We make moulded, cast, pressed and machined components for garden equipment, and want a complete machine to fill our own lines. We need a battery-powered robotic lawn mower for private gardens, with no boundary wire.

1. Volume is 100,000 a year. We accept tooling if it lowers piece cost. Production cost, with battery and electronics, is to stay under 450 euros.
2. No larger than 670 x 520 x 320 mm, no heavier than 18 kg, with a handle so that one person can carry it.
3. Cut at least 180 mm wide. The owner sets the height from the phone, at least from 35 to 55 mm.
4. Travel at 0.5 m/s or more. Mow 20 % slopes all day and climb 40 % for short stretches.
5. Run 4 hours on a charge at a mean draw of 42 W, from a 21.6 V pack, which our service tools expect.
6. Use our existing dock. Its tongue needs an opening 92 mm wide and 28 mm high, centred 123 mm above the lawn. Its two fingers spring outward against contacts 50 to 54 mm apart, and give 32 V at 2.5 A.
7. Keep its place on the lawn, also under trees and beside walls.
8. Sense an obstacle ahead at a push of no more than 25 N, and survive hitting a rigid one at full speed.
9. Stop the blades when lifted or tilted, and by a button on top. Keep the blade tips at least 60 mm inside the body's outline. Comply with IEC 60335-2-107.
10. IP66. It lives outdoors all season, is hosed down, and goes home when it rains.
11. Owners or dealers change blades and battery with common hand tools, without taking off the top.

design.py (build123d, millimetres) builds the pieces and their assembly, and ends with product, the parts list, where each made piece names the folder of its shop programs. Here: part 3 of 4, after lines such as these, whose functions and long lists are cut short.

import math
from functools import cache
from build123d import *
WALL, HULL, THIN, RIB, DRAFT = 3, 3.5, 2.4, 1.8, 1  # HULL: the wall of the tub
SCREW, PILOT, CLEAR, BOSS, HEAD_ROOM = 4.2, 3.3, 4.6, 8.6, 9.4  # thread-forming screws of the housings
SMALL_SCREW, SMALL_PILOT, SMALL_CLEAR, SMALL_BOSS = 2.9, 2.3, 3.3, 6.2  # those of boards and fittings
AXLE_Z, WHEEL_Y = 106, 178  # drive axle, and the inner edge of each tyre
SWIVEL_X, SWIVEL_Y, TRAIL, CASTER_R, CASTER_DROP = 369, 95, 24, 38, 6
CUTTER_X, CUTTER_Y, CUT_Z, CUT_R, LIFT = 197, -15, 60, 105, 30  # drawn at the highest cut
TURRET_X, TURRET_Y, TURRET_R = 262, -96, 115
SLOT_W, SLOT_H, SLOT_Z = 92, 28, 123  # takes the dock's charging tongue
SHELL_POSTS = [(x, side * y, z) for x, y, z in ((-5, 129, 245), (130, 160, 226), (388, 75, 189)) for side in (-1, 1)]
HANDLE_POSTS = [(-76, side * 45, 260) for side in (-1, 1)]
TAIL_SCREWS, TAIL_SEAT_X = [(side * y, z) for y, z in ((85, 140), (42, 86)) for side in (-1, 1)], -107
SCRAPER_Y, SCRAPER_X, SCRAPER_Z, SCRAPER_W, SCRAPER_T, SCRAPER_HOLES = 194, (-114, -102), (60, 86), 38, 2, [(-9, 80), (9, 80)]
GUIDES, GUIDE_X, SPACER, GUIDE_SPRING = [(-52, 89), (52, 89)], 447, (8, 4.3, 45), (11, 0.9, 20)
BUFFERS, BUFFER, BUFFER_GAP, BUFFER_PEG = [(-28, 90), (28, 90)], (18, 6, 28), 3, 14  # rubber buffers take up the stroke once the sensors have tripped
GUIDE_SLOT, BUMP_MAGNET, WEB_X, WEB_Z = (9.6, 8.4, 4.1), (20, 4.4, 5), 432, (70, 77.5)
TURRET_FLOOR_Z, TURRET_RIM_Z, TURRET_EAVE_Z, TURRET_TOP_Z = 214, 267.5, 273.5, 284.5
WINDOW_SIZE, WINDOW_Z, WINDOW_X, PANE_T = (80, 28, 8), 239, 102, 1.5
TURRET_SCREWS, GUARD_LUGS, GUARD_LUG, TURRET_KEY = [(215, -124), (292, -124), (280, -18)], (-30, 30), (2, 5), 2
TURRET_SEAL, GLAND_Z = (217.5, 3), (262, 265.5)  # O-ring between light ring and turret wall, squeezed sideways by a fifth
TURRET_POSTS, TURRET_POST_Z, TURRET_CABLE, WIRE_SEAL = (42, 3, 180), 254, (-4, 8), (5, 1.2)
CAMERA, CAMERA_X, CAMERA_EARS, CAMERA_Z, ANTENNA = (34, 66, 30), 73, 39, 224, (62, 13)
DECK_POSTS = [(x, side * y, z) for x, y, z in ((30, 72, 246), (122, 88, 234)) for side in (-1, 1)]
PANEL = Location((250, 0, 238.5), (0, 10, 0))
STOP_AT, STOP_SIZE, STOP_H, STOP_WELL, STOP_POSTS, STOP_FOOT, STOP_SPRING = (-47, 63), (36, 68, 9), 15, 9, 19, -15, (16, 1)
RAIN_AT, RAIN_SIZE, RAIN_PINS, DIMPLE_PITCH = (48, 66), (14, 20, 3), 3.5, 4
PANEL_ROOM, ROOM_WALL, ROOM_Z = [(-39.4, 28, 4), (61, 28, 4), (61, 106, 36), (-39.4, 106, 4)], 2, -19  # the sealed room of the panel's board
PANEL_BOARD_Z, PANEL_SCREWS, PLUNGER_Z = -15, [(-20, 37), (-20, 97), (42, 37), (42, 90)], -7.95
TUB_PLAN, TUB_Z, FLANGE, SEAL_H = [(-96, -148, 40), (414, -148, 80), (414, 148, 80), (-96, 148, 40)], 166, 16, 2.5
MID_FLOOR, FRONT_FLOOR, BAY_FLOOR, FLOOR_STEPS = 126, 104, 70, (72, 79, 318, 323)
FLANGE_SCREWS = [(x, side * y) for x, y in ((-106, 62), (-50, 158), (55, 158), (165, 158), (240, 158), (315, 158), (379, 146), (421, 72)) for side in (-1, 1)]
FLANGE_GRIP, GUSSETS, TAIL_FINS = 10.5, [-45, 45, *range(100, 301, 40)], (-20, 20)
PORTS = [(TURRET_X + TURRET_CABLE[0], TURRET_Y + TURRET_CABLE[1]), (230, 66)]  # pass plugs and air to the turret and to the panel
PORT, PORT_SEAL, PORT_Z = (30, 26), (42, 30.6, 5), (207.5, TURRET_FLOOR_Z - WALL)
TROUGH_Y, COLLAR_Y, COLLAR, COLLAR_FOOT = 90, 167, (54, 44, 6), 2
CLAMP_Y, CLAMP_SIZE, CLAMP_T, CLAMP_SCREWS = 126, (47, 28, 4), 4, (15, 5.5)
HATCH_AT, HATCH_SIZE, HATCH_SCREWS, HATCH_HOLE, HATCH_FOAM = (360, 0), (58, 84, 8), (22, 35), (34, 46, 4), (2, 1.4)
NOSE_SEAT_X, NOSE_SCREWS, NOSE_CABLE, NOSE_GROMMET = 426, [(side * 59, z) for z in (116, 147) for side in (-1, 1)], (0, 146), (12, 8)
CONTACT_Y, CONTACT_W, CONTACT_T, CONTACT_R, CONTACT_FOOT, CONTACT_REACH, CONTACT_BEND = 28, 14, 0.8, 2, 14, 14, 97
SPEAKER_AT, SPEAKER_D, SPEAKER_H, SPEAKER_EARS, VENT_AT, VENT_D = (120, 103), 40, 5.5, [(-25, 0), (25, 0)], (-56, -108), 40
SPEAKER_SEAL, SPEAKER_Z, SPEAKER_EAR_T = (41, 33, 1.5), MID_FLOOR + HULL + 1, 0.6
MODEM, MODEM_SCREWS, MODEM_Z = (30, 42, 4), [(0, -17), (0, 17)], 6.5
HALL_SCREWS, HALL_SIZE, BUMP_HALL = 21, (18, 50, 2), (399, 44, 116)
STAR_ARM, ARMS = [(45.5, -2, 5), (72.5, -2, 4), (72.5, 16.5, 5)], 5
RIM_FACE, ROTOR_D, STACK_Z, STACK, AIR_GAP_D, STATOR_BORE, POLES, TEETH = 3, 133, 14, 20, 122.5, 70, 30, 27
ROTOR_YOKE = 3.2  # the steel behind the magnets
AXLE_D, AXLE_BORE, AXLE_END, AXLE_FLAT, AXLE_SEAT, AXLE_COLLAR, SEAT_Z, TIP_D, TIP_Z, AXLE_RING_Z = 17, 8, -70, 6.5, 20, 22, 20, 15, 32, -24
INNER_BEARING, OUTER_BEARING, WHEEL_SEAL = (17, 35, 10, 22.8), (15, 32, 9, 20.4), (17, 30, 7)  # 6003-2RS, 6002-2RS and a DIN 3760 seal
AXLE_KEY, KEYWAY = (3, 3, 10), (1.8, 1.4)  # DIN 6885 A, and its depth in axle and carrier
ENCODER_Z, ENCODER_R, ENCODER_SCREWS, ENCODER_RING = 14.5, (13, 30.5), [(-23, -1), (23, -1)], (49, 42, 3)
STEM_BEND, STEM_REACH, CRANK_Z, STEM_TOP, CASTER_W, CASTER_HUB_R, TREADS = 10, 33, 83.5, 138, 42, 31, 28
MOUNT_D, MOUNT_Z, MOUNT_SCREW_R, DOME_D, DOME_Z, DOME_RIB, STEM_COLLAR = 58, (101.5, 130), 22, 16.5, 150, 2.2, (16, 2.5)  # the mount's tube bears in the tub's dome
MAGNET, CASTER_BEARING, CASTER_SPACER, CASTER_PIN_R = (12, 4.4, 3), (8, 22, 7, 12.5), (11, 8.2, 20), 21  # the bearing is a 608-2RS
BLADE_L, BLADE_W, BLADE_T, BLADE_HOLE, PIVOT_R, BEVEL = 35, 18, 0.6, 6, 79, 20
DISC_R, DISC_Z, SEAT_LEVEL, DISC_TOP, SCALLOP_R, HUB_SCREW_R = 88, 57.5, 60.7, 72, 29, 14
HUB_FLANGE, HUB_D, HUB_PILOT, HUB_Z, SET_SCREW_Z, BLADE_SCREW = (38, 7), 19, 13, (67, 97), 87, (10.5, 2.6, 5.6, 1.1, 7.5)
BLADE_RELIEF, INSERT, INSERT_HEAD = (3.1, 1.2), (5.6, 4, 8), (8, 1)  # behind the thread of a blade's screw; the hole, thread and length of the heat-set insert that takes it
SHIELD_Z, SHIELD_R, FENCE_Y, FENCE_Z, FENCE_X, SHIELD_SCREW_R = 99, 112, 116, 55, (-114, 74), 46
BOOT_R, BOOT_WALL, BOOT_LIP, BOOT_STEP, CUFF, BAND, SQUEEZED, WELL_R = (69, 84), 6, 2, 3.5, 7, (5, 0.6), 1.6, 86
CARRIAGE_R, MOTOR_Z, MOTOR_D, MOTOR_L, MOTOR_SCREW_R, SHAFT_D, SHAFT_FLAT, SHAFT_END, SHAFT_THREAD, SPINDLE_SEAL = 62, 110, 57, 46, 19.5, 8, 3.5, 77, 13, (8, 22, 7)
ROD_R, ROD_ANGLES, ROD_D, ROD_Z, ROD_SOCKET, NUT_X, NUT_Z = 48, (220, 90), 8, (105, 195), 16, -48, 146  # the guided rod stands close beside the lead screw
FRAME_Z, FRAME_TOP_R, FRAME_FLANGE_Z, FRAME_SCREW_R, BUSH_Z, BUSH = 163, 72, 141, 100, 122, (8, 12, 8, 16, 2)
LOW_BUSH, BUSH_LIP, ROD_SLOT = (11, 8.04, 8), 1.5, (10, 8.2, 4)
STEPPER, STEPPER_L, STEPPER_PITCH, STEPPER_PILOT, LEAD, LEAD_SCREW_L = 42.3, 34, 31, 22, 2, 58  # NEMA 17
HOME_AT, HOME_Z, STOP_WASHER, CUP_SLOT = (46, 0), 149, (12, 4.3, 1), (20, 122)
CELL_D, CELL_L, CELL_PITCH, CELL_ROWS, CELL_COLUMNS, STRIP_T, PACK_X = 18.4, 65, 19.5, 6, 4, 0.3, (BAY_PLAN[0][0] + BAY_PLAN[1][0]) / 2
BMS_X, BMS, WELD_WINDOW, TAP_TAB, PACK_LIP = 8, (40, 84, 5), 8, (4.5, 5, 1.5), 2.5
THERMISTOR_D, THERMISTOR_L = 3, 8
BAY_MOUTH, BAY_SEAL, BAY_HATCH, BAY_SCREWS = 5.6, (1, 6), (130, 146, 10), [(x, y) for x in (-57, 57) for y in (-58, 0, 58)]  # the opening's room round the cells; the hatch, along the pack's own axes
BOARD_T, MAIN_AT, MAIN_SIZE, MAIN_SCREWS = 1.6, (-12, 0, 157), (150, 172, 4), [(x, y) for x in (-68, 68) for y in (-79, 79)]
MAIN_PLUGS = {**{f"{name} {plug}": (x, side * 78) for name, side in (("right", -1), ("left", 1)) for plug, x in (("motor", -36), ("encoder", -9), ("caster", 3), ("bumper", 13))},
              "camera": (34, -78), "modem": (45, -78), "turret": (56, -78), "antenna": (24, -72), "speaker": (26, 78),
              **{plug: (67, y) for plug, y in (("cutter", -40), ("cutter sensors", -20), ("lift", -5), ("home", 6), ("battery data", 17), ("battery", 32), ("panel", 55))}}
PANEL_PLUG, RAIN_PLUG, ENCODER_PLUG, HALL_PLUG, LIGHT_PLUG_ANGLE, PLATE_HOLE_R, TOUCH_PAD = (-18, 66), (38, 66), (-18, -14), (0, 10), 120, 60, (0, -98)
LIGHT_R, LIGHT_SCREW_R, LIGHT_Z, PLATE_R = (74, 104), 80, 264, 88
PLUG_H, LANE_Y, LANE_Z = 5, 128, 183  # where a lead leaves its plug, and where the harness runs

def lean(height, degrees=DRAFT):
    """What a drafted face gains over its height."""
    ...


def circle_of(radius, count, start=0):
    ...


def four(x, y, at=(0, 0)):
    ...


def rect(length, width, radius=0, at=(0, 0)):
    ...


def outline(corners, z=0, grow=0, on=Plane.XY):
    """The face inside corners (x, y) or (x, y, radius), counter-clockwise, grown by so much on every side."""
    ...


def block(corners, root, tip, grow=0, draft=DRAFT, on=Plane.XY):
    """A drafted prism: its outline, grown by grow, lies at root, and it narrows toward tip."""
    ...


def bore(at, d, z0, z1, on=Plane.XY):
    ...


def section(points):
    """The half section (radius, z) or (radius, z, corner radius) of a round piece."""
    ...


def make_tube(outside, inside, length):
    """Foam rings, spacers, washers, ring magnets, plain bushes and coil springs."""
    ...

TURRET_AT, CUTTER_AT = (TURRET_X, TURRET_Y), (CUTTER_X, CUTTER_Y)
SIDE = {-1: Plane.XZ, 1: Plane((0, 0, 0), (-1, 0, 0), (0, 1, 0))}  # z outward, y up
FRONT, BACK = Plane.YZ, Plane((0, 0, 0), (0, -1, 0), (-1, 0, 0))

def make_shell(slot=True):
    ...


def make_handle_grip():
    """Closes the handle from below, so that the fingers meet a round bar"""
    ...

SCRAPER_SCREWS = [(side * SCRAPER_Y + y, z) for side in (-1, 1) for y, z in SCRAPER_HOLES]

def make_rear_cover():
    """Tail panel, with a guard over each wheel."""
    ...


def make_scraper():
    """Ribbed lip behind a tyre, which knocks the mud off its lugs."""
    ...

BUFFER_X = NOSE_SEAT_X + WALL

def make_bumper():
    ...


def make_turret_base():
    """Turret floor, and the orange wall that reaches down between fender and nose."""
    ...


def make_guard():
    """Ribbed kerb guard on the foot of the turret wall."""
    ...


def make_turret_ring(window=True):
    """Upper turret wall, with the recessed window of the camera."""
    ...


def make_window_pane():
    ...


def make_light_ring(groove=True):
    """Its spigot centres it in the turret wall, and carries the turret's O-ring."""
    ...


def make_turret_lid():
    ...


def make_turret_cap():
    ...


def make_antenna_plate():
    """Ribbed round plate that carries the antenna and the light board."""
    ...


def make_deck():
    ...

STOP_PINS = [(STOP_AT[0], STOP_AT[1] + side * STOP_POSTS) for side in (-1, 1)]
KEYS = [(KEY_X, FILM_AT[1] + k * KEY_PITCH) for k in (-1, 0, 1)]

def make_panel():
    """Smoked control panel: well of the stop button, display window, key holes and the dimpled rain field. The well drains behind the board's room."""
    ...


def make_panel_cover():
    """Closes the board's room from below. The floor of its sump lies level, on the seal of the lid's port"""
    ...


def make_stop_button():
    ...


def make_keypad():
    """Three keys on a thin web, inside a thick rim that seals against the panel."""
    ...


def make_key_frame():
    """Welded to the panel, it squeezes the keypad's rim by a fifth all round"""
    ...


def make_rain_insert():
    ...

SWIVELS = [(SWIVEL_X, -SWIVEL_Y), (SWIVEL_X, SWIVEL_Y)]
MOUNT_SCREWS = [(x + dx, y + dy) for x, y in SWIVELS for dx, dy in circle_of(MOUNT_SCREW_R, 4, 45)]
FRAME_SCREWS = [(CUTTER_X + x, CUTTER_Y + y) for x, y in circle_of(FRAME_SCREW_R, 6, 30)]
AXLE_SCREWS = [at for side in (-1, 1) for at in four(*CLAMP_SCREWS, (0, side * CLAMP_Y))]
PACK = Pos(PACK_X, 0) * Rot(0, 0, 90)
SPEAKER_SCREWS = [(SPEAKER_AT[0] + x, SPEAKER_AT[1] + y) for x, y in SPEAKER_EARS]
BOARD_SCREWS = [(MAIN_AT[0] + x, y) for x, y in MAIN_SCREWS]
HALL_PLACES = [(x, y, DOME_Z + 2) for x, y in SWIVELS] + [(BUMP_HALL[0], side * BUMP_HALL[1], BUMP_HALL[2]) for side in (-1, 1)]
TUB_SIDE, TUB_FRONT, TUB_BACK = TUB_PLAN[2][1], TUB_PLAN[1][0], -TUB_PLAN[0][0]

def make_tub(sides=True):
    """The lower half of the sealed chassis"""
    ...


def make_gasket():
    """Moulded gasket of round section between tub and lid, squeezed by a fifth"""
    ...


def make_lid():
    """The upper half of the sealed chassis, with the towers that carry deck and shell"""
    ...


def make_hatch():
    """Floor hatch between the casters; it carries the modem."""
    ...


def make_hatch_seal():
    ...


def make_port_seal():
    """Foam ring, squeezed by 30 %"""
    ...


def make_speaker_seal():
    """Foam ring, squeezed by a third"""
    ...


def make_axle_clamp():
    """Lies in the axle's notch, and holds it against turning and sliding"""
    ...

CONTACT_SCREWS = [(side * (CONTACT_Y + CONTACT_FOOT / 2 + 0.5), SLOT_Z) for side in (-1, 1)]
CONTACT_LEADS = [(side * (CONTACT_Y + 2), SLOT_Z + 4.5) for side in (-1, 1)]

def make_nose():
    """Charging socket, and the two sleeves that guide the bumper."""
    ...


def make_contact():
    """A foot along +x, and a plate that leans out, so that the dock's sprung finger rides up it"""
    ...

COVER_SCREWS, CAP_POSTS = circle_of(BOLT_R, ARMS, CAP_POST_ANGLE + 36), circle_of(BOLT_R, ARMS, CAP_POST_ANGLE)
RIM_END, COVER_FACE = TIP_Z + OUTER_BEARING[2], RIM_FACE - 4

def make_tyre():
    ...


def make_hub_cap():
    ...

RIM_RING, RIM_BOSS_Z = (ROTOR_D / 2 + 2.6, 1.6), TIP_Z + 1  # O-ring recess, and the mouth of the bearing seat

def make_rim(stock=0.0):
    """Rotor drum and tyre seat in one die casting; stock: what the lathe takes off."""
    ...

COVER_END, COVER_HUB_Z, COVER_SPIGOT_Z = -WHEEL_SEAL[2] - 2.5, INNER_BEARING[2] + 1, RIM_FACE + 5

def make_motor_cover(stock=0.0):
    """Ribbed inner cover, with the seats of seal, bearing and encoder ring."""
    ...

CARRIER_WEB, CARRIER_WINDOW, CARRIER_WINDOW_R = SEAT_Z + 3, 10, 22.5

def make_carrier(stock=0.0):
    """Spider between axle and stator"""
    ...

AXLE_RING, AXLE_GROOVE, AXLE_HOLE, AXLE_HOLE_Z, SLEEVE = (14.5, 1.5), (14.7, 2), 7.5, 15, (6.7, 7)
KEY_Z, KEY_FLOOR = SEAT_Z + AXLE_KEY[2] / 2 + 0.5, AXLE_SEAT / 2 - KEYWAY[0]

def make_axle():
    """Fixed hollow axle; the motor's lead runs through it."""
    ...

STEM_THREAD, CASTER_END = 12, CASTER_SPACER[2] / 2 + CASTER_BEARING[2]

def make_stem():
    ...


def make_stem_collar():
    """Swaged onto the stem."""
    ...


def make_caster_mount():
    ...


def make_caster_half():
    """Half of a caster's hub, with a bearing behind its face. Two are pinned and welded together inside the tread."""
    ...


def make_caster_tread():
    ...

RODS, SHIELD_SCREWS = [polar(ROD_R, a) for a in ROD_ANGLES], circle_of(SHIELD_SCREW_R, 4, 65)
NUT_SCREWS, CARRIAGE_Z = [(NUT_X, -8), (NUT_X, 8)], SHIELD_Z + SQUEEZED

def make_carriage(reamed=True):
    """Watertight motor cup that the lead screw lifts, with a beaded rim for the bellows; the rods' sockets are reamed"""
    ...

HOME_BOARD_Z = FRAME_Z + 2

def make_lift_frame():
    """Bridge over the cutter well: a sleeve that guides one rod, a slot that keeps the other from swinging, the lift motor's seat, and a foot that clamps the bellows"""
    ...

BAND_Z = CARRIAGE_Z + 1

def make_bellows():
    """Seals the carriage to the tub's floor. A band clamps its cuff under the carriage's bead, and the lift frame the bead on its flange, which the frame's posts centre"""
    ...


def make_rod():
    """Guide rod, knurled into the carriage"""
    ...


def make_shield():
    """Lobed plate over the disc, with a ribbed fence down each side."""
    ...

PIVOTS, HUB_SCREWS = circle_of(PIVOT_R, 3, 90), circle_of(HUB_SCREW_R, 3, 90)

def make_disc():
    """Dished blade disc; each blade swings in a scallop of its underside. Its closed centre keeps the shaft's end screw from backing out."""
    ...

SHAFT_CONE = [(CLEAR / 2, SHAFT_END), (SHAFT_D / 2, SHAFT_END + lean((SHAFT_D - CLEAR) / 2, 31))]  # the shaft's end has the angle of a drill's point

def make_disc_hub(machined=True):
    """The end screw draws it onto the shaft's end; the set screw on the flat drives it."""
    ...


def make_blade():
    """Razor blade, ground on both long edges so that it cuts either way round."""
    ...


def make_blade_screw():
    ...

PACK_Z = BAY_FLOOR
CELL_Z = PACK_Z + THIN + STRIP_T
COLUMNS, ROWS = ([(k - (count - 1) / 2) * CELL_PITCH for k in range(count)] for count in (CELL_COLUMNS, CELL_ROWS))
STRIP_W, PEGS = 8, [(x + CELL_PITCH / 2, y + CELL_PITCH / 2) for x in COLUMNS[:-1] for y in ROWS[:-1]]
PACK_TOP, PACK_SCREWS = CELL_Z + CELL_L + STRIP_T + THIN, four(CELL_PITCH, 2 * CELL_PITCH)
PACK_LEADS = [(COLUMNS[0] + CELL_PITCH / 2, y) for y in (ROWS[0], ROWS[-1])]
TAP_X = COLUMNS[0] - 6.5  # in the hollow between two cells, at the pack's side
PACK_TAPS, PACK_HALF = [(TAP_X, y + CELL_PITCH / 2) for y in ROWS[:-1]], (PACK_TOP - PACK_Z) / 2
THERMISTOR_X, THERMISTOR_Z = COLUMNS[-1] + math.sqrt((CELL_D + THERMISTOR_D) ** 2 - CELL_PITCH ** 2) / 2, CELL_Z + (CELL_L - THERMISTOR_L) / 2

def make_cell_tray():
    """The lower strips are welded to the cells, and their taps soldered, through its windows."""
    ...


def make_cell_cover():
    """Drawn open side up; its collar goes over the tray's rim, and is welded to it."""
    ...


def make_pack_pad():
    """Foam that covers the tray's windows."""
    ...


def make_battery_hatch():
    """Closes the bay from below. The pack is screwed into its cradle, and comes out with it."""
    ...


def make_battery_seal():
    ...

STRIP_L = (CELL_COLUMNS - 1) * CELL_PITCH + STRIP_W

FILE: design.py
def link_plan():
    """A frame over two rows of cells, with a tab for the balancer's wire."""
    end, (length, width, _) = -STRIP_L / 2, TAP_TAB
    return [*rect(STRIP_L, CELL_PITCH + STRIP_W, 2), (end, width / 2, 0.5), (end - length, width / 2, 1), (end - length, -width / 2, 1), (end, -width / 2, 0.5)]


def link_windows():
    return [rect(CELL_PITCH - STRIP_W, CELL_PITCH - STRIP_W, 2, (x + CELL_PITCH / 2, 0)) for x in COLUMNS[:-1]]


def make_link_strip():
    """Joins two rows of cells."""
    with BuildPart() as strip:
        extrude(outline(link_plan()), STRIP_T)
        extrude([outline(window) for window in link_windows()], STRIP_T, mode=Mode.SUBTRACT)
        add(bore((TAP_X, 0), TAP_TAB[2], 0, STRIP_T), mode=Mode.SUBTRACT)
    return strip.part


def make_end_strip():
    with BuildPart() as strip:
        extrude(outline(rect(STRIP_L, STRIP_W, 2)), STRIP_T)
    return strip.part


# ---- Circuit boards, bare
def board(shape, holes):
    with BuildPart() as bare:
        extrude(shape, BOARD_T)
        add([bore(at, d, 0, BOARD_T) for at, d in holes], mode=Mode.SUBTRACT)
    return bare.part


def make_main_board():
    return board(outline(rect(*MAIN_SIZE)), [(at, 3.2) for at in MAIN_SCREWS])


def make_panel_board():
    return board(outline(PANEL_ROOM, grow=-ROOM_WALL - 0.8), [(at, 3.2) for at in PANEL_SCREWS])


def make_hall_board():
    return board(outline(rect(*HALL_SIZE)), [((0, side * HALL_SCREWS), 3.2) for side in (-1, 1)])


def make_light_board():
    return board(Face(Wire.make_circle(LIGHT_R[1]), [Wire.make_circle(LIGHT_R[0])]), [(at, 3.2) for at in circle_of(LIGHT_SCREW_R, 6, 30)])


def make_encoder_board():
    with BuildSketch() as shape:
        Circle(ENCODER_R[1])
        Circle(ENCODER_R[0], mode=Mode.SUBTRACT)
        split(bisect_by=Plane.XZ.offset(-4))
    return board(shape.face(), [(at, 3.2) for at in ENCODER_SCREWS])


# ---- Bought parts
def make_screw(d, length, head, height, point):
    """Pan head with a cross recess; the head bears on z = 0."""
    tip = [(0, -length), (0.1 * d, -length), (d / 2, 0.8 * d - length)] if point else [(0, -length), (0.39 * d, -length), (d / 2, 0.12 * d - length)]
    with BuildPart() as screw:
        revolve(section([*tip, (d / 2, 0), (head / 2, 0), (head / 2, height, height * 0.55), (0, height)]))
        add([block(rect(*size), height, height * 0.4, draft=8) for size in ((head * 0.52, d * 0.24), (d * 0.24, head * 0.52))], mode=Mode.SUBTRACT)
    return screw.part


@cache
def make_tapping_screw(d, length):
    return make_screw(d, length, 1.9 * d, 0.83 * d, True)


@cache
def make_machine_screw(d, length):
    """ISO 7045."""
    return make_screw(d, length, *{3: (5.6, 2.4), 4: (8, 3.1)}[d], False)


def make_set_screw(d, length):
    with BuildPart() as screw:
        revolve(section([(0, -length), (d / 2 - 0.7, -length), (d / 2, 0.7 - length), (d / 2, 0), (0, 0)]))
        with BuildSketch():
            RegularPolygon(d / 4, 6, major_radius=False)
        extrude(amount=-d / 2, mode=Mode.SUBTRACT)
    return screw.part


def make_insert():
    """Its head bears on top of the disc, so that a blade can't draw it out. The knurl, 6.3 across, is melted into the hole's wall and left undrawn"""
    (hole, thread, length), (head, height) = INSERT, INSERT_HEAD
    with BuildPart() as insert:
        revolve(section([(thread / 2, 0), (hole / 2 + 0.04, 0), (hole / 2 + 0.04, length), (head / 2, length), (head / 2, length + height), (thread / 2, length + height)]))
    return insert.part


def make_bearing_ring(size, outer):
    """The outer ring carries the two rubber seals, which lie a little behind its faces."""
    inside, outside, width, shoulder = size
    low, high = (shoulder + 0.5, outside) if outer else (inside, shoulder)
    with BuildPart() as ring:
        revolve(section(rect((high - low) / 2, width, 0.3, ((high + low) / 4, width / 2))))
        if outer:
            add([bore((0, 0), 0.88 * outside, z - 0.4, z + 0.4) for z in (0, width)], mode=Mode.SUBTRACT)
    return ring.part

def make_key():
    width, height, length = AXLE_KEY
    with BuildPart() as key:
        with BuildSketch():
            SlotOverall(length, width)
        extrude(amount=height)
        chamfer(key.edges().filter_by(Axis.Z, reverse=True), 0.2)
    return key.part


def make_shaft_seal(d, outside, width):
    """DIN 3760 A; the air side lies on z = 0."""
    r, room = d / 2, (outside - d) / 2
    ring = [(0.93, 0), (1, 0.1), (1, 0.9), (0.93, 1), (0.76, 1), (0.72, 0.95), (0.72, 0.28)]
    lip = [(0.3, 0.28), (0.25, 0.42), (0.3, 0.56), (0.36, 0.8), (0.3, 0.95), (0.23, 0.95), (0, 0.72), (0.205, 0.28), (0.22, 0)]
    with BuildPart() as seal:
        revolve(section([(r + a * room, b * width) for a, b in ring] + [(r + a * width, b * width) for a, b in lip]))
    return seal.part


def make_o_ring(inside, cord):
    with BuildPart() as ring:
        Torus((inside + cord) / 2, cord / 2)
    return ring.part


def make_bush():
    """Its flange seats on z = 0."""
    inside, outside, length, flange, thick = BUSH
    with BuildPart() as bush:
        revolve(section([(inside / 2 + 0.02, thick - length), (outside / 2 - 0.4, thick - length), (outside / 2, thick - length + 0.4), (outside / 2, 0), (flange / 2, 0), (flange / 2, thick), (inside / 2 + 0.02, thick)]))
    return bush.part


def make_grommet(hole, inside, wall):
    """Pushed into a wall that stands on z = 0, until its barb comes out below."""
    r = hole / 2
    with BuildPart() as grommet:
        revolve(section([(inside / 2, -1.8), (r - 0.4, -1.8), (r + 0.7, -0.3), (r + 0.7, 0), (r + 0.3, 0), (r + 0.3, wall), (r + 2, wall), (r + 2, wall + 1.8, 1), (inside / 2, wall + 1.8)]))
    return grommet.part


def make_vent():
    """A membrane on a ring. It passes the half litre that the bellows pumps in one stroke."""
    r = VENT_D / 2
    with BuildPart() as vent:
        revolve(section([(0, 0.6), (r - 4, 0.6), (r - 4, 0), (r, 0), (r, 1), (0, 1)]))
    return vent.part


def make_stator_stack():
    tip, root = AIR_GAP_D / 2 - 0.3, STATOR_BORE / 2 + 6
    with BuildPart() as stack:
        with BuildSketch():
            Circle(tip)
            Circle(tip - 2.2, mode=Mode.SUBTRACT)
            with PolarLocations(tip, TEETH, 180 / TEETH):
                Rectangle(8, 2.4, mode=Mode.SUBTRACT)
            with PolarLocations((tip + root) / 2 - 1, TEETH):
                Rectangle(tip - root, 5)
            Circle(root)
            Circle(STATOR_BORE / 2, mode=Mode.SUBTRACT)
        extrude(amount=STACK)
    return stack.part


def make_stator_coils():
    inner, outer = STATOR_BORE / 2 + 6.3, AIR_GAP_D / 2 - 3
    with BuildPart() as coil:
        loft([outline(rect(width, STACK + 7, 3.5, (0, STACK / 2)), x, on=FRONT) for x, width in ((inner, 9), (outer, 12.6))], ruled=True)
        add(block(rect(5, STACK, at=(0, STACK / 2)), inner, outer, draft=0, on=FRONT), mode=Mode.SUBTRACT)
    return Compound([coil.part.solid().rotate(Axis.Z, 360 * k / TEETH) for k in range(TEETH)])


def make_magnet_ring():
    """Steel yoke with its magnet segments."""
    yoke = ROTOR_D / 2 - ROTOR_YOKE
    with BuildPart() as ring:
        with BuildSketch():
            Circle(yoke)
            Circle(AIR_GAP_D / 2 + 0.3, mode=Mode.SUBTRACT)
            with PolarLocations(yoke - 2, POLES):
                Rectangle(6, 1.2, mode=Mode.SUBTRACT)
        extrude(amount=STACK)
        add(make_tube(ROTOR_D - 0.06, 2 * yoke, STACK))
    return ring.part


def make_cutter_motor():
    """Its face lies on z = 0."""
    r = MOTOR_D / 2
    with BuildPart() as motor:
        revolve(section([(SHAFT_D / 2 + 0.1, -2), (12.5, -2), (12.5, 0), (r, 0, 1), (r, 9), (r - 0.6, 9), (r - 0.6, MOTOR_L - 9), (r, MOTOR_L - 9), (r, MOTOR_L, 2), (0, MOTOR_L), (0, 20.2), (SHAFT_D / 2 + 0.1, 20.2)]))
        add([bore(at, 4, 0, 8) for at in circle_of(MOTOR_SCREW_R, 4, 45)], mode=Mode.SUBTRACT)
    return motor.part


def make_cutter_shaft():
    end = SHAFT_END - MOTOR_Z
    with BuildPart() as shaft:
        revolve(section([(0, end + SHAFT_THREAD), (2, end + SHAFT_THREAD), (2, end), *((r - 0.01, z - MOTOR_Z) for r, z in SHAFT_CONE), (SHAFT_D / 2 - 0.01, 20), (0, 20)]))
        add(block(rect(2, SHAFT_D, at=(SHAFT_FLAT + 1, 0)), end, end + 16, draft=0), mode=Mode.SUBTRACT)
    return shaft.part


def make_stepper():
    """Its face lies on z = 0, the body above it."""
    with BuildPart() as motor:
        extrude(outline(rect(STEPPER, STEPPER)), STEPPER_L)
        chamfer(motor.edges().filter_by(Axis.Z), 4.5)
        add(bore((0, 0), STEPPER_PILOT, 0, -2))
        add([bore((0, 0), 8.2, -2, 7), *(bore(at, 3, 0, 4.5) for at in four(STEPPER_PITCH / 2, STEPPER_PITCH / 2))], mode=Mode.SUBTRACT)
        add(block(rect(12, 16, at=(-STEPPER / 2, 0)), STEPPER_L - 8, STEPPER_L - 3, draft=0), mode=Mode.SUBTRACT)  # socket
    return motor.part


def make_lead_screw():
    with BuildPart() as screw:
        revolve(section([(0, -LEAD_SCREW_L), (3.2, -LEAD_SCREW_L), (4, 0.8 - LEAD_SCREW_L), (4, 6.8), (0, 6.8)]))
    return screw.part


def make_lead_nut():
    with BuildPart() as nut:
        revolve(section([(4.05, -10), (5.1, -10), (5.1, 0), (11, 0), (11, 3.5), (5.1, 3.5), (5.1, 5), (4.05, 5)]))
        with PolarLocations(8, 4):
            Hole(1.75)
    return nut.part


def make_cell():
    r = CELL_D / 2
    with BuildPart() as cell:
        revolve(section([(0, 0), (r - 0.4, 0), (r, 0.5), (r, CELL_L - 1.7), (r - 0.4, CELL_L - 1.2), (3.3, CELL_L - 1.2), (3.3, CELL_L), (0, CELL_L)]))
    return cell.part


def make_thermistor():
    r = THERMISTOR_D / 2
    with BuildPart() as thermistor:
        revolve(section([(0, 0), (r, 0, 1), (r, THERMISTOR_L), (0, THERMISTOR_L)]))
    return thermistor.part


def make_module(length, width, height, screws=()):
    """A small bought board under its shield can."""
    with BuildPart() as module:
        extrude(outline(rect(length, width, 2)), BOARD_T)
        extrude(outline(rect(length - 8, width - 18, 1)), height)
        add([bore(at, SMALL_CLEAR, 0, BOARD_T) for at in screws], mode=Mode.SUBTRACT)
    return module.part


def make_speaker():
    r, top = SPEAKER_D / 2, SPEAKER_H
    with BuildPart() as speaker:
        revolve(section([(0, 1.6), (6, 2.4), (r - 2.6, 0.8), (r - 2.6, 0), (r, 0), (r, top), (0, top)]))
        add(block(rect(2 * SPEAKER_EARS[1][0] + 8, 8, 3.9), top - SPEAKER_EAR_T, top, draft=0))
        add([bore(at, SMALL_CLEAR, 0, top) for at in SPEAKER_EARS], mode=Mode.SUBTRACT)
    return speaker.part


def make_antenna():
    with BuildPart() as antenna:
        revolve(section([(0, 0), (ANTENNA[0] / 2, 0), (ANTENNA[0] / 2, 5, 1), (0, 5)]))
        extrude(outline(rect(38, 38, 4)), ANTENNA[1])
    return antenna.part


def make_camera():
    """Camera and lidar in one case, with two ears on z = 0."""
    length, width, height = CAMERA
    with BuildPart() as camera:
        add(block(rect(length, width, 4), 0, height - 2, draft=0))
        add(block(rect(10, 2 * CAMERA_EARS + 10, 3), 0, 2, draft=0))
        add([bore((y, WINDOW_Z - CAMERA_Z), d, 0, WINDOW_X - CAMERA_X - 3.5, FRONT) for y, d in ((-20, 14), (0, 10), (20, 14))])
        add([bore((0, side * CAMERA_EARS), SMALL_CLEAR, 0, 2) for side in (-1, 1)], mode=Mode.SUBTRACT)
    return camera.part


TOUCH_Z, TOUCH_ARC = (120, 160), 50


def make_touch_foil():
    foot, head = TURRET_R + 1.5 - WALL, TURRET_R - 0.8 - WALL
    wall = [(foot + (head - foot) * (z - 50) / (TURRET_FLOOR_Z - WALL - 50), z) for z in TOUCH_Z]
    with BuildPart() as foil:
        revolve(section([*wall, *((r - 0.4, z) for r, z in wall[::-1])]).rotate(Axis.Z, -90 - TOUCH_ARC / 2), revolution_arc=TOUCH_ARC)
    return foil.part


# ---- Places
FLIP = Rot(180, 0, 0)
WHEELS = [Pos(0, 0, AXLE_Z) * SIDE[side].location * Pos(0, 0, WHEEL_Y) for side in (-1, 1)]
CASTERS = [Pos(at) for at in SWIVELS]
CASTER_HUBS = [at * Pos(-TRAIL, 0, CASTER_R) * Rot(-90, 0, 0) for at in CASTERS]
CUTTER, TURRET = Pos(CUTTER_AT), Pos(TURRET_AT)
BLADES = [CUTTER * Rot(0, 0, 90 + 120 * k) * Pos(PIVOT_R, 0, 0) for k in range(3)]
ALONG_X, MAGNET_X = FRONT.location, GUIDE_X - SPACER[2] - BUMP_MAGNET[2]
STOP_SPRING_L = STOP_WELL + STOP_H - THIN


def from_above(places, z, within=(Pos(),)):
    return [base * Pos(at[0], at[1], z) for base in within for at in places]


def from_below(places, z, within=(Pos(),)):
    return [place * FLIP for place in from_above(places, z, within)]


def put(places, piece):
    return [place * piece for place in places]


def point(place, x=0, y=0, z=0):
    return list((place * Pos(x, y, z)).position)


def way(place, x, y, z):
    return list((place * Pos(x, y, z)).position - place.position)


if __name__ == "__main__":
    screw_13, screw_16, small_screw, short_screw, m4_screw = (make_tapping_screw(SCREW, 13), make_tapping_screw(SCREW, 16), make_tapping_screw(SMALL_SCREW, 9.5), make_tapping_screw(SMALL_SCREW, 6.5), make_machine_screw(4, 10))
    magnet, bush, washer, hall_board = make_tube(*MAGNET), make_bush(), make_tube(*STOP_WASHER), make_hall_board()
    hall_screws, centre, cell_top = [(0, -HALL_SCREWS), (0, HALL_SCREWS)], [(0, 0)], CELL_Z + CELL_L
    caster_sides = [at * turn for at in CASTER_HUBS for turn in (Pos(), FLIP)]
    assembly = Compound(children=[
        make_tub(),  # Tub-1
        Pos(0, 0, TUB_Z) * make_gasket(),  # Gasket-1
        make_lid(),  # Lid-1
        *put(from_below(FLANGE_SCREWS, TUB_Z - WALL), screw_16),  # Flange screw
        *put(from_above(PORTS, PORT_Z[0]), make_port_seal()),  # Port seal
        Pos(*VENT_AT, AXLE_Z + HULL) * make_vent(),  # Vent-1
        Pos(*SPEAKER_AT, MID_FLOOR + HULL) * make_speaker_seal(),  # Speaker seal-1
        Pos(*SPEAKER_AT, SPEAKER_Z) * make_speaker(),  # Speaker-1
        *put(from_above(SPEAKER_SCREWS, SPEAKER_Z + SPEAKER_H), short_screw),  # Speaker screw
        Pos(*HATCH_AT, FRONT_FLOOR) * make_hatch(),  # Hatch-1
        Pos(*HATCH_AT, FRONT_FLOOR - HATCH_FOAM[1]) * make_hatch_seal(),  # Hatch seal-1
        Pos(*HATCH_AT, FRONT_FLOOR + MODEM_Z) * make_module(*MODEM, MODEM_SCREWS),  # Modem-1
        *put(from_above(MODEM_SCREWS, FRONT_FLOOR + MODEM_Z + BOARD_T, [Pos(HATCH_AT)]), small_screw),  # Modem screw
        *put(from_below(four(*HATCH_SCREWS, HATCH_AT), FRONT_FLOOR - HATCH_FOAM[1] - THIN), screw_13),  # Hatch screw
        make_shell(),  # Shell-1
        *[Pos(x, y, z - WALL) * FLIP * screw_13 for x, y, z in SHELL_POSTS],  # Shell screw
        make_handle_grip(),  # Handle grip-1
        *[Pos(x, y, z - WALL) * FLIP * screw_13 for x, y, z in HANDLE_POSTS],  # Grip screw
        make_rear_cover(),  # Rear cover-1
        *put(from_above(TAIL_SCREWS, WALL - TAIL_SEAT_X, [BACK.location]), screw_13),  # Tail screw
        *put(from_above([(0, -SCRAPER_Y), (0, SCRAPER_Y)], 0), make_scraper()),  # Scraper
        *put(from_above(SCRAPER_SCREWS, SCRAPER_X[0] + SCRAPER_T, [ALONG_X]), small_screw),  # Scraper screw
        make_deck(),  # Deck-1
        *[Pos(x, y, z - WALL) * FLIP * screw_13 for x, y, z in DECK_POSTS],  # Deck screw
        PANEL * make_panel(),  # Panel-1
        PANEL * Pos(KEYS[1]) * make_keypad(),  # Keypad-1
        PANEL * Pos(KEYS[1]) * make_key_frame(),  # Key frame-1
        PANEL * Pos(RAIN_AT) * make_rain_insert(),  # Rain insert-1
        *put([PANEL * Pos(RAIN_AT) * Pos(0, side * RAIN_PINS, -7.5) for side in (-1, 1)], bore((0, 0), 2, 0, 10)),  # Rain pin
        PANEL * Pos(0, 0, PANEL_BOARD_Z) * make_panel_board(),  # Panel board-1
        *put(from_below(PANEL_SCREWS, PANEL_BOARD_Z, [PANEL]), small_screw),  # Panel screw
        PANEL * make_panel_cover(),  # Panel cover-1
        PANEL * Pos(STOP_AT) * make_stop_button(),  # Stop button-1
        *put(from_above(STOP_PINS, -STOP_WELL, [PANEL]), make_tube(STOP_SPRING[0], STOP_SPRING[0] - 2 * STOP_SPRING[1], STOP_SPRING_L)),  # Stop spring
        *put(from_below(STOP_PINS, STOP_FOOT, [PANEL]), magnet),  # Stop magnet
        *put(from_below(STOP_PINS, STOP_FOOT - MAGNET[2], [PANEL]), screw_13),  # Stop screw
        TURRET * make_turret_base(),  # Turret base-1
        *put(from_above(TURRET_SCREWS, TURRET_FLOOR_Z), screw_13),  # Turret screw
        TURRET * make_guard(),  # Guard-1
        TURRET * make_touch_foil(),  # Touch foil-1
        TURRET * Pos(*TOUCH_PAD, TURRET_FLOOR_Z - WALL) * make_grommet(*WIRE_SEAL, WALL),  # Wire grommet-1
        TURRET * make_turret_ring(),  # Turret ring-1
        TURRET * ALONG_X * Pos(0, WINDOW_Z, WINDOW_X) * make_window_pane(),  # Window pane-1
        TURRET * Pos(CAMERA_X, 0, CAMERA_Z) * make_camera(),  # Camera-1
        *put(from_above([(CAMERA_X, -CAMERA_EARS), (CAMERA_X, CAMERA_EARS)], CAMERA_Z + 2, [TURRET]), small_screw),  # Camera screw
        TURRET * Pos(0, 0, TURRET_POST_Z) * make_antenna_plate(),  # Antenna plate-1
        TURRET * Pos(0, 0, TURRET_POST_Z + THIN) * make_antenna(),  # Antenna-1
        TURRET * Pos(0, 0, LIGHT_Z) * make_light_board(),  # Light board-1
        *put(from_above(circle_of(LIGHT_SCREW_R, 6, 30), LIGHT_Z + BOARD_T, [TURRET]), small_screw),  # Light screw
        TURRET * Pos(0, 0, sum(GLAND_Z) / 2) * make_o_ring(*TURRET_SEAL),  # Turret seal-1
        TURRET * make_light_ring(),  # Light ring-1
        TURRET * make_turret_lid(),  # Turret lid-1
        *put(from_above(circle_of(*TURRET_POSTS), TURRET_POST_Z + THIN + WALL, [TURRET]), screw_16),  # Turret lid screw
        TURRET * Pos(0, 0, TURRET_TOP_Z - THIN) * make_turret_cap(),  # Turret cap-1
        make_nose(),  # Nose-1
        *put(from_above(NOSE_SCREWS, NOSE_SEAT_X + WALL, [ALONG_X]), screw_13),  # Nose screw
        ALONG_X * Pos(*NOSE_CABLE, TUB_FRONT - HULL - lean(TUB_Z - NOSE_CABLE[1])) * make_grommet(*NOSE_GROMMET, HULL),  # Nose grommet-1
        *put([ALONG_X * Pos(0, SLOT_Z, NOSE_SEAT_X + WALL) * Rot(0, 0, a) * Pos(CONTACT_Y, 0) for a in (180, 0)], make_contact()),  # Contact
        *put(from_above(CONTACT_SCREWS, NOSE_SEAT_X + WALL + CONTACT_T, [ALONG_X]), small_screw),  # Contact screw
        *put(from_above(BUFFERS, BUFFER_X, [ALONG_X]), make_tube(*BUFFER)),  # Bumper buffer
        make_bumper(),  # Bumper-1
        *put(from_below(GUIDES, GUIDE_X, [ALONG_X]), make_tube(*SPACER)),  # Bumper guide
        *put(from_above(GUIDES, GUIDE_X - GUIDE_SPRING[2], [ALONG_X]), make_tube(GUIDE_SPRING[0], GUIDE_SPRING[0] - 2 * GUIDE_SPRING[1], GUIDE_SPRING[2])),  # Bumper spring
        *put(from_above(GUIDES, MAGNET_X, [ALONG_X]), make_tube(*BUMP_MAGNET)),  # Bumper magnet
        *put(from_below(GUIDES, MAGNET_X, [ALONG_X]), make_tapping_screw(SCREW, 60)),  # Bumper screw
        *put(WHEELS, make_axle()),  # Axle
        *put([at * SIDE[1].location * Pos(0, AXLE_HOLE_Z, AXLE_BORE / 2) for at in WHEELS], make_tube(AXLE_HOLE - 0.04, *SLEEVE)),  # Lead sleeve
        *put(from_above(centre, AXLE_RING_Z, WHEELS), make_o_ring(*AXLE_RING)),  # Axle seal
        *put(from_above([(0, -CLAMP_Y), (0, CLAMP_Y)], AXLE_Z + AXLE_FLAT), make_axle_clamp()),  # Axle clamp
        *put(from_above(AXLE_SCREWS, AXLE_Z + AXLE_FLAT + CLAMP_T), screw_16),  # Clamp screw
        *put([at * SIDE[1].location * Pos(0, KEY_Z, KEY_FLOOR) * Rot(0, 0, 90) for at in WHEELS], make_key()),  # Axle key
        *put(WHEELS, make_carrier()),  # Stator carrier
        *put(from_above([(0, CARRIER_WINDOW_R)], CARRIER_WEB, WHEELS), make_grommet(CARRIER_WINDOW, 7, WALL)),  # Lead grommet
        *put(from_above(centre, STACK_Z, WHEELS), make_stator_stack()),  # Stator
        *put(from_above(centre, STACK_Z, WHEELS), make_stator_coils()),  # Stator winding
        *put([at * Pos(0, 0, ENCODER_Z + BOARD_T) * Rot(0, 180, 0) for at in WHEELS], make_encoder_board()),  # Encoder board
        *put(from_below(ENCODER_SCREWS, ENCODER_Z, WHEELS), make_machine_screw(3, 6)),  # Encoder screw
        *put(WHEELS, make_bearing_ring(INNER_BEARING, False)),  # Cover bearing inner
        *put(WHEELS, make_bearing_ring(INNER_BEARING, True)),  # Cover bearing outer
        *put(from_above(centre, TIP_Z, WHEELS), make_bearing_ring(OUTER_BEARING, False)),  # Rim bearing inner
        *put(from_above(centre, TIP_Z, WHEELS), make_bearing_ring(OUTER_BEARING, True)),  # Rim bearing outer
        *put(WHEELS, make_motor_cover()),  # Motor cover
        *put(from_above(centre, COVER_END + 2, WHEELS), make_shaft_seal(*WHEEL_SEAL)),  # Wheel seal
        *put(from_above(centre, COVER_HUB_Z - ENCODER_RING[2], WHEELS), make_tube(*ENCODER_RING)),  # Encoder ring
        *put(WHEELS, make_rim()),  # Rim
        *put(from_above(centre, STACK_Z, WHEELS), make_magnet_ring()),  # Magnet ring
        *put(from_above(centre, RIM_FACE + RIM_RING[1] / 2, WHEELS), make_o_ring(ROTOR_D, 2)),  # Cover seal
        *put(from_below(COVER_SCREWS, COVER_FACE, WHEELS), make_machine_screw(4, 12)),  # Cover screw
        *put(WHEELS, make_tyre()),  # Tyre
        *put(WHEELS, make_hub_cap()),  # Hub cap
        *put(from_below(CAP_POSTS, COVER_FACE, WHEELS), make_tapping_screw(SCREW, 38)),  # Cap screw
        *put(CASTERS, make_caster_mount()),  # Caster mount
        *put(from_below(MOUNT_SCREWS, MOUNT_Z[0]), screw_13),  # Mount screw
        *put(from_below(SWIVELS, MOUNT_Z[0]) + from_above(SWIVELS, MOUNT_Z[1]), bush),  # Caster bush
        *put(CASTERS, make_stem()),  # Caster stem
        *put(from_above(SWIVELS, MOUNT_Z[0] - BUSH[4] - STEM_COLLAR[1]) + from_below(centre, -CASTER_END, CASTER_HUBS), make_stem_collar()),  # Stem collar
        *put(from_above(SWIVELS, STEM_TOP), magnet),  # Caster magnet
        *put(from_above(SWIVELS, STEM_TOP + MAGNET[2]) + from_above(centre, CASTER_END + STOP_WASHER[2], CASTER_HUBS), m4_screw),  # Stem screw
        *put(from_above(centre, CASTER_END, CASTER_HUBS), washer),  # Caster washer
        *put(caster_sides, make_caster_half()),  # Caster half
        *put(from_above(centre, CASTER_SPACER[2] / 2, caster_sides), make_bearing_ring(CASTER_BEARING, False)),  # Caster bearing inner
        *put(from_above(centre, CASTER_SPACER[2] / 2, caster_sides), make_bearing_ring(CASTER_BEARING, True)),  # Caster bearing outer
        *put(from_above(centre, -CASTER_SPACER[2] / 2, CASTER_HUBS), make_tube(*CASTER_SPACER)),  # Caster spacer
        *put(CASTER_HUBS, make_caster_tread()),  # Caster tread
        *put([Pos(at) for at in HALL_PLACES] + [CUTTER * Pos(*HOME_AT, HOME_BOARD_Z)], hall_board),  # Hall board
        *put(from_above(hall_screws, BOARD_T, [Pos(at) for at in HALL_PLACES] + [CUTTER * Pos(*HOME_AT, HOME_BOARD_Z)]), small_screw),  # Hall screw
        CUTTER * make_lift_frame(),  # Lift frame-1
        *put(from_above(FRAME_SCREWS, FRAME_FLANGE_Z + WALL), screw_13),  # Frame screw
        CUTTER * Pos(*RODS[0], FRAME_Z) * bush,  # Lift bush-1
        CUTTER * Pos(*RODS[0], BUSH_Z + BUSH_LIP) * make_tube(*LOW_BUSH),  # Lower bush-1
        CUTTER * Pos(NUT_X, 0, FRAME_Z) * make_stepper(),  # Lift motor-1
        *put(from_below(four(STEPPER_PITCH / 2, STEPPER_PITCH / 2, (NUT_X, 0)), FRAME_Z - WALL, [CUTTER]), make_machine_screw(3, 6)),  # Lift motor screw
        CUTTER * Pos(NUT_X, 0, FRAME_Z) * make_lead_screw(),  # Lead screw-1
        CUTTER * Pos(NUT_X, 0, NUT_Z) * make_lead_nut(),  # Lead nut-1
        *put(from_above(NUT_SCREWS, NUT_Z + 3.5, [CUTTER]), small_screw),  # Nut screw
        CUTTER * make_carriage(),  # Carriage-1
        *put(from_above(RODS, ROD_Z[0], [CUTTER]), make_rod()),  # Guide rod
        *put(from_above(RODS, ROD_Z[1], [CUTTER]), washer),  # Rod washer
        *put(from_above(RODS, ROD_Z[1] + STOP_WASHER[2], [CUTTER]), m4_screw),  # Rod screw
        CUTTER * Pos(*HOME_AT, HOME_Z) * magnet,  # Home magnet-1
        CUTTER * Pos(*HOME_AT, HOME_Z + MAGNET[2]) * screw_13,  # Home screw-1
        CUTTER * make_bellows(),  # Bellows-1
        CUTTER * Pos(0, 0, BAND_Z) * make_tube(2 * (CARRIAGE_R + SQUEEZED + BAND[1]), 2 * (CARRIAGE_R + SQUEEZED), BAND[0]),  # Bellows band-1
        CUTTER * Pos(0, 0, MOTOR_Z) * make_cutter_motor(),  # Cutter motor-1
        CUTTER * Pos(0, 0, MOTOR_Z) * make_cutter_shaft(),  # Cutter shaft-1
        *put(from_below(circle_of(MOTOR_SCREW_R, 4, 45), MOTOR_Z - WALL, [CUTTER]), m4_screw),  # Motor screw
        CUTTER * Pos(0, 0, MOTOR_Z - 3 - SPINDLE_SEAL[2]) * make_shaft_seal(*SPINDLE_SEAL),  # Spindle seal-1
        CUTTER * make_shield(),  # Shield-1
        *put(from_below(SHIELD_SCREWS, SHIELD_Z - WALL, [CUTTER]), screw_16),  # Shield screw
        CUTTER * make_disc_hub(),  # Disc hub-1
        CUTTER * ALONG_X * Pos(0, SET_SCREW_Z, SHAFT_FLAT + 6) * make_set_screw(4, 6),  # Set screw-1
        CUTTER * Pos(0, 0, DISC_TOP) * FLIP * make_machine_screw(4, 16),  # End screw-1
        CUTTER * make_disc(),  # Disc-1
        *put(from_below(HUB_SCREWS, DISC_TOP - WALL, [CUTTER]), m4_screw),  # Disc screw
        *put(from_above(centre, SEAT_LEVEL, BLADES), make_insert()),  # Blade insert
        *put(from_above(centre, CUT_Z - BLADE_T / 2 - 0.1, BLADES), make_blade()),  # Blade
        *put(from_above(centre, SEAT_LEVEL, BLADES), make_blade_screw()),  # Blade screw
        PACK * Pos(0, 0, BAY_FLOOR) * make_battery_hatch(),  # Battery hatch-1
        PACK * Pos(0, 0, BAY_FLOOR - HATCH_FOAM[1]) * make_battery_seal(),  # Battery seal-1
        *put(from_below(BAY_SCREWS, BAY_FLOOR - HATCH_FOAM[1] - WALL, [PACK]), screw_16),  # Bay screw
        PACK * Pos(0, 0, PACK_Z - HATCH_FOAM[1]) * make_pack_pad(),  # Pack pad-1

        PACK * Pos(0, 0, PACK_Z) * make_cell_tray(),  # Cell tray-1
        *put([PACK * (Pos(x, y, cell_top) * FLIP if k % 2 == 0 else Pos(x, y, CELL_Z)) for k, y in enumerate(ROWS) for x in COLUMNS], make_cell()),  # Cell
        *put([PACK * Pos(0, y + CELL_PITCH / 2, cell_top if k % 2 else CELL_Z - STRIP_T) for k, y in enumerate(ROWS[:-1])], make_link_strip()),  # Link strip
        *put(from_above([(0, ROWS[0]), (0, ROWS[-1])], cell_top, [PACK]), make_end_strip()),  # End strip
        PACK * Pos(THERMISTOR_X, 0, THERMISTOR_Z) * make_thermistor(),  # Pack thermistor-1
        PACK * Pos(0, 0, PACK_TOP) * FLIP * make_cell_cover(),  # Cell cover-1
        *put(from_below(PACK_SCREWS, BAY_FLOOR - HATCH_FOAM[1] - WALL, [PACK]), screw_16),  # Pack screw
        PACK * Pos(BMS_X, 0, PACK_TOP) * make_module(*BMS),  # Protection board-1
        Pos(MAIN_AT) * make_main_board(),  # Main board-1
        *put(from_above(BOARD_SCREWS, MAIN_AT[2] + BOARD_T), small_screw),  # Board screw
    ])

    GREY, DARK, BLACK, ORANGE = "#4d5561 plastic", "#2c2e32 plastic", "#1b1b1d plastic", "#ff6a1e plastic"
    UP, DOWN, AHEAD, ASTERN, LEFT, RIGHT = [0, 0, 1], [0, 0, -1], [1, 0, 0], [-1, 0, 0], [0, 1, 0], [0, -1, 0]
    PANEL_UP, PANEL_DOWN = way(PANEL, 0, 0, 1), way(PANEL, 0, 0, -1)
    HUB_MOTOR = "frameless outer-rotor torque motor 133 x 20, 27 slots, 30 poles, 24 V, 3.5 N m, 9 N m peak"
    CUTTER_MOTOR = "brushless motor 57 x 46, wound for 20 V, 75 W at 2800 rpm, with Hall sensors and winding thermistor, shaft tapped M4"
    LIFT_MOTOR = "lead screw stepper motor 17 x 34, Tr8 x 2, 58 long"

    def made(name, material, finish, **more):
        return {name: {"folder": name.lower().replace(" ", "_"), "material": material, "finish": finish, **more}}

    def bought(what, *names, **more):
        return {name: {"bought": what, **more} for name in names}

    def bearing(size, name, *grams):
        return {f"{name} {ring}": {"bought": f"sealed ball bearing {size}", "material": "bearing steel 100Cr6", "finish": "steel", "grams": mass} for ring, mass in zip(("inner", "outer"), grams)}

    def tapped(d, pitch, places, z0, z1):
        return [{"male": False, "d": d, "pitch": pitch, "from": [x, y, z0], "to": [x, y, z1]} for x, y in places]

    def threaded(d, pitch, z0, z1):
        return [{"male": True, "d": d, "pitch": pitch, "from": [0, 0, z0], "to": [0, 0, z1]}]

    def copies(name, count, first=1):
        return [f"{name}-{first + k}" for k in range(count)]

    def share(name, count, n):
        """The copies that belong to the right (1) or left (2) side."""
        return copies(name, count, (n - 1) * count + 1)

    def step(names, direction=None, travel=40, **more):
        return {"put": [names] if isinstance(names, str) else names, **({"from": direction, "travel": travel} if direction else {}), **more}

    def group(name, *steps):
        return {"group": name, "steps": list(steps)}

    def wheel_steps(n, side):
        out, back = [0, side, 0], [0, -side, 0]
        return [
            group(f"rotor {n}", step(f"Rim-{n}"), step([f"Rim bearing inner-{n}", f"Rim bearing outer-{n}"], back), step(f"Magnet ring-{n}", back), step(f"Cover seal-{n}", back, 10), step(f"Tyre-{n}", out, 55)),
            group(f"cover {n}", step(f"Motor cover-{n}"), step(f"Wheel seal-{n}", out, 25), step([f"Cover bearing inner-{n}", f"Cover bearing outer-{n}"], out, 20), step(f"Encoder ring-{n}", out, 10)),
            group(f"wheel {n}", step(f"Axle-{n}"), step([f"Lead sleeve-{n}", f"Axle key-{n}"], UP, 15), step(f"Stator carrier-{n}", out), step(f"Lead grommet-{n}", out, 20), step([f"Stator-{n}", f"Stator winding-{n}"], out), step(f"Encoder board-{n}", back, 100), step(share("Encoder screw", 2, n), back, 15),
                  step(f"@cover {n}", back, 90), step(f"@rotor {n}", out, 50), step(share("Cover screw", ARMS, n), back, 20),
                  step(f"Hub cap-{n}", out), step(share("Cap screw", ARMS, n), back, 45), step(f"Axle seal-{n}", back, 50)),
            step(f"@wheel {n}", out, 70), step(f"Axle clamp-{n}", UP, 70), step(share("Clamp screw", 4, n), UP, 20)]

    def caster_steps(n):
        return [
            group(f"mount {n}", step(f"Caster mount-{n}"), step(f"Caster bush-{n}", DOWN, 15), step(f"Caster bush-{n + 2}", UP, 15)),
            group(f"swivel {n}", step(f"Caster stem-{n}"), step(f"Stem collar-{n}", UP, 50), step(f"Stem collar-{n + 2}", LEFT, 50), step(f"@mount {n}", UP, 45), step(f"Caster magnet-{n}", UP, 10), step(f"Stem screw-{n}", UP, 15)),
            step(f"@swivel {n}", DOWN, 50), step(share("Mount screw", 4, n), DOWN, 35),
            *[group(f"half {k}", step(f"Caster half-{k}"), step([f"Caster bearing inner-{k}", f"Caster bearing outer-{k}"], inside, 25)) for k, inside in ((2 * n - 1, RIGHT), (2 * n, LEFT))],
            group(f"caster {n}", step(f"Caster tread-{n}"), step(f"@half {2 * n - 1}", LEFT, 30), step(f"Caster spacer-{n}", RIGHT, 35), step(f"@half {2 * n}", RIGHT, 30)),
            step(f"@caster {n}", LEFT, 50), step(f"Caster washer-{n}", LEFT, 10), step(f"Stem screw-{n + 2}", LEFT, 15)]

    SIDES = ((1, "right", -1), (2, "left", 1))
    CELLS = CELL_ROWS * CELL_COLUMNS

    # ---- Cables
    def cable(d, *corners, finish="black rubber"):
        """Straight runs between the corners, and a bend of a little over three diameters at each."""
        corners = [Vector(corner) for corner in corners]
        runs = [(b - a).normalized() for a, b in zip(corners, corners[1:])]
        points = [(corners[0], runs[0])]
        for corner, before, after in zip(corners[1:], runs, runs[1:]):
            back = max(3.1 * d * math.tan(math.radians(before.get_angle(after)) / 2), d)
            points += [(corner - before * back, before), (corner + after * back, after)]
        return {"d": d, "finish": finish, "through": [["chassis", list(at), list(run)] for at, run in points + [(corners[-1], runs[-1])]]}

    def ribbon(*corners):
        """Supply, signal and ground of a Hall board, side by side."""
        return [cable(1.2, *((x, y + 1.25 * k, z) for x, y, z in corners), finish=f"{colour} rubber") for k, colour in enumerate(("red", "white", "black"), -1)]

    def to_main(plug, z=LANE_Z, aside=0):
        """The corner above a plug of the main board, and that plug."""
        x, y = MAIN_AT[0] + MAIN_PLUGS[plug][0], MAIN_PLUGS[plug][1] + aside
        return (x, y, z), (x, y, MAIN_AT[2] + BOARD_T + PLUG_H)

    def along_wall(side, lane, start, plug):
        """Up from a part in the nose, and back along the tub's wall."""
        y, z = side * (LANE_Y - 4 * lane), LANE_Z - 6
        return start, (*start[:2], z), (GUSSETS[-1], y, z), (FLOOR_STEPS[0], y, z), *to_main(plug)

    def from_turret(dx, dy, plug, z):
        """Down through the turret's port, and back to the main board by a loop that lets the top be raised 280 to unplug it."""
        x, y = PORTS[0][0] + dx, PORTS[0][1] + dy
        turn, lane = SERVICE_X + dy, PORTS[0][1] - 26 - dy
        return (x, y, WINDOW_Z - 3), (x, y, z), (turn, y, z), (turn, lane, z), (FLOOR_STEPS[0], lane, z), *to_main(plug, z)

    def wheel_cables(at, name, side):
        """Three phase wires of 0.5 mm2 and the encoder's lead enter the hollow axle inside the tub, and leave it by its cross hole. Their plugs are crimped on after threading."""
        def riser(x, y, z, plug, along=0):
            low, (above, socket) = point(at, x, y, z), ((px + along, py, pz) for px, py, pz in to_main(plug))
            return low, (*low[:2], LANE_Z - 24), (above[0], side * (TROUGH_Y + 10), LANE_Z), above, socket

        def phase(x, s, along):
            top, window, hole = STACK_Z + STACK + 3 + s, CARRIER_WINDOW_R - s, AXLE_HOLE_Z + s
            corners = (STATOR_BORE / 2 + 6.3, top), (window, top), (window, hole), (-s, hole)
            return cable(1.7, *(point(at, x, *corner) for corner in corners), *riser(x, -s, AXLE_END - 11 - s, f"{name} motor", along))

        x, y = ENCODER_PLUG
        encoder = [(-x, y + 2, ENCODER_Z + BOARD_T + 1.5), (-x, 19, ENCODER_Z + BOARD_T + 1.5), (1.6, 19, AXLE_HOLE_Z - 0.5), (1.6, -1, AXLE_HOLE_Z)]
        return [phase(-0.6, 1.5, 4), phase(-2, 0.4, 0), phase(-0.7, -0.9, -4), cable(2.4, *(point(at, *corner) for corner in encoder), *riser(1.6, -1, AXLE_END - 7, f"{name} encoder"), finish="grey rubber")]

    def cutter_cable(d, x, y, plug):
        """Rises from the motor through the lift frame, in a bow that follows the carriage."""
        lead = cable(d, point(CUTTER, x - 20, 2 * y - 52, LANE_Z), (FLOOR_STEPS[1] + 15, CUTTER_Y + 2 * y - 52, LANE_Z), *to_main(plug))
        return {**lead, "through": [["carriage", point(CUTTER, x, y, MOTOR_Z + MOTOR_L), UP], *lead["through"]]}

    def from_pack(k):
        """From a socket of the protection board, in a bight beside the pack that lets it be drawn out and unplugged."""
        x, y, high, low = PACK_X - 30 + 6 * k, 48 + 3.4 * k, BMS_Z + 1.5, BAY_FLOOR + 22
        return (x, BMS_X + BMS[0] / 2 - 2, high), (x, y, high), (x, y, low), (PACK_X + 48, y, low), (PACK_X + 48, y, high)

    RED_WIRE, BMS_Z, BMS_EDGE, WIRE_Z, BOARD_END = "red rubber", PACK_TOP + BOARD_T, BMS_X - BMS[0] / 2 + 2, PACK_TOP + 10.6, FLOOR_STEPS[1] - 3
    POLES_OF_PACK, PLUG_Z, SERVICE_X = (("black rubber", -1), (RED_WIRE, 1)), BOARD_T + PLUG_H, 330
    SERVICE_LOOP = [(x, PORTS[1][1] + dy, LANE_Z) for x, dy in ((PORTS[1][0], 0), (SERVICE_X - 30, 0), (SERVICE_X - 30, 24), (FLOOR_STEPS[1] + 10, 24))]  # the same for the panel's lead
    THERMISTOR_LEAD = [(THERMISTOR_X, z) for z in (THERMISTOR_Z + THERMISTOR_L, WIRE_Z - 4)] + [(2 * BMS_X - BMS_EDGE, z) for z in (WIRE_Z - 4, BMS_Z)]
    CABLES = [
        *[cable(2.6, *(point(PACK, *corner) for corner in ((x, y, cell_top + STRIP_T), (x, y, WIRE_Z), (BMS_X - 8, side * 37, WIRE_Z), (BMS_X - 8, side * 37, BMS_Z))), finish=colour)
          for (x, y), (colour, side) in zip(PACK_LEADS, POLES_OF_PACK)],
        *[cable(1.2, *(point(PACK, *corner) for corner in ((x, y, cell_top + STRIP_T if k % 2 else CELL_Z), (x, y, WIRE_Z - 4), (BMS_EDGE, y / 2, WIRE_Z - 4), (BMS_EDGE, y / 2, BMS_Z))), finish="white rubber")
          for k, (x, y) in enumerate(PACK_TAPS)],
        *[cable(0.8, *(point(PACK, x, side / 2, z) for x, z in THERMISTOR_LEAD)) for side in (-1, 1)],
        *[cable(d, *from_pack(k), (BOARD_END, y, BMS_Z + 1.5), (BOARD_END, y, LANE_Z - 4), *to_main(plug, LANE_Z - 4, aside), finish=colour)
          for k, (d, plug, aside, colour) in enumerate(((2.4, "battery data", 0, "grey rubber"), (2.6, "battery", -2.5, "black rubber"), (2.6, "battery", 2.5, RED_WIRE))) for y in [MAIN_PLUGS[plug][1] + aside]],
        *[cable(2, (NOSE_SEAT_X + WALL, y, z), (NOSE_SEAT_X - 6, y, z), (NOSE_SEAT_X - 6, side * 1.2, NOSE_CABLE[1]), (TUB_FRONT - 30, side * 1.2, NOSE_CABLE[1]), (GUSSETS[-1], LANE_Y - 9 + 1.2 * side, LANE_Z - 12),
                (FLOOR_STEPS[1] + 30, LANE_Y - 9 + 1.2 * side, LANE_Z - 12), (BOARD_END, *from_pack(k)[-1][1:]), *from_pack(k)[::-1], finish=colour) for k, (y, z), (colour, side) in zip((3, 4), CONTACT_LEADS, POLES_OF_PACK)],
        *[lead for n, name, side in SIDES for lead in wheel_cables(WHEELS[n - 1], name, side)],
        *[wire for n, name, side in SIDES for lane, plug in enumerate(("caster", "bumper")) for x, y, z in [HALL_PLACES[2 * lane + n - 1]]
          for wire in ribbon(*along_wall(side, lane, (x + HALL_PLUG[0], y + HALL_PLUG[1], z + PLUG_Z), f"{name} {plug}"))],
        cable(3, *along_wall(-1, 2, (*HATCH_AT, FRONT_FLOOR + MODEM_Z + MODEM[2]), "modem")),
        *[cable(1.2, *((SPEAKER_AT[0], SPEAKER_AT[1] + side, z) for z in (SPEAKER_Z + SPEAKER_H, LANE_Z)), *to_main("speaker", aside=side * 0.7), finish=colour) for colour, side in POLES_OF_PACK],
        cutter_cable(4, -2, -4, "cutter"), cutter_cable(2.4, -5, 0, "cutter sensors"),
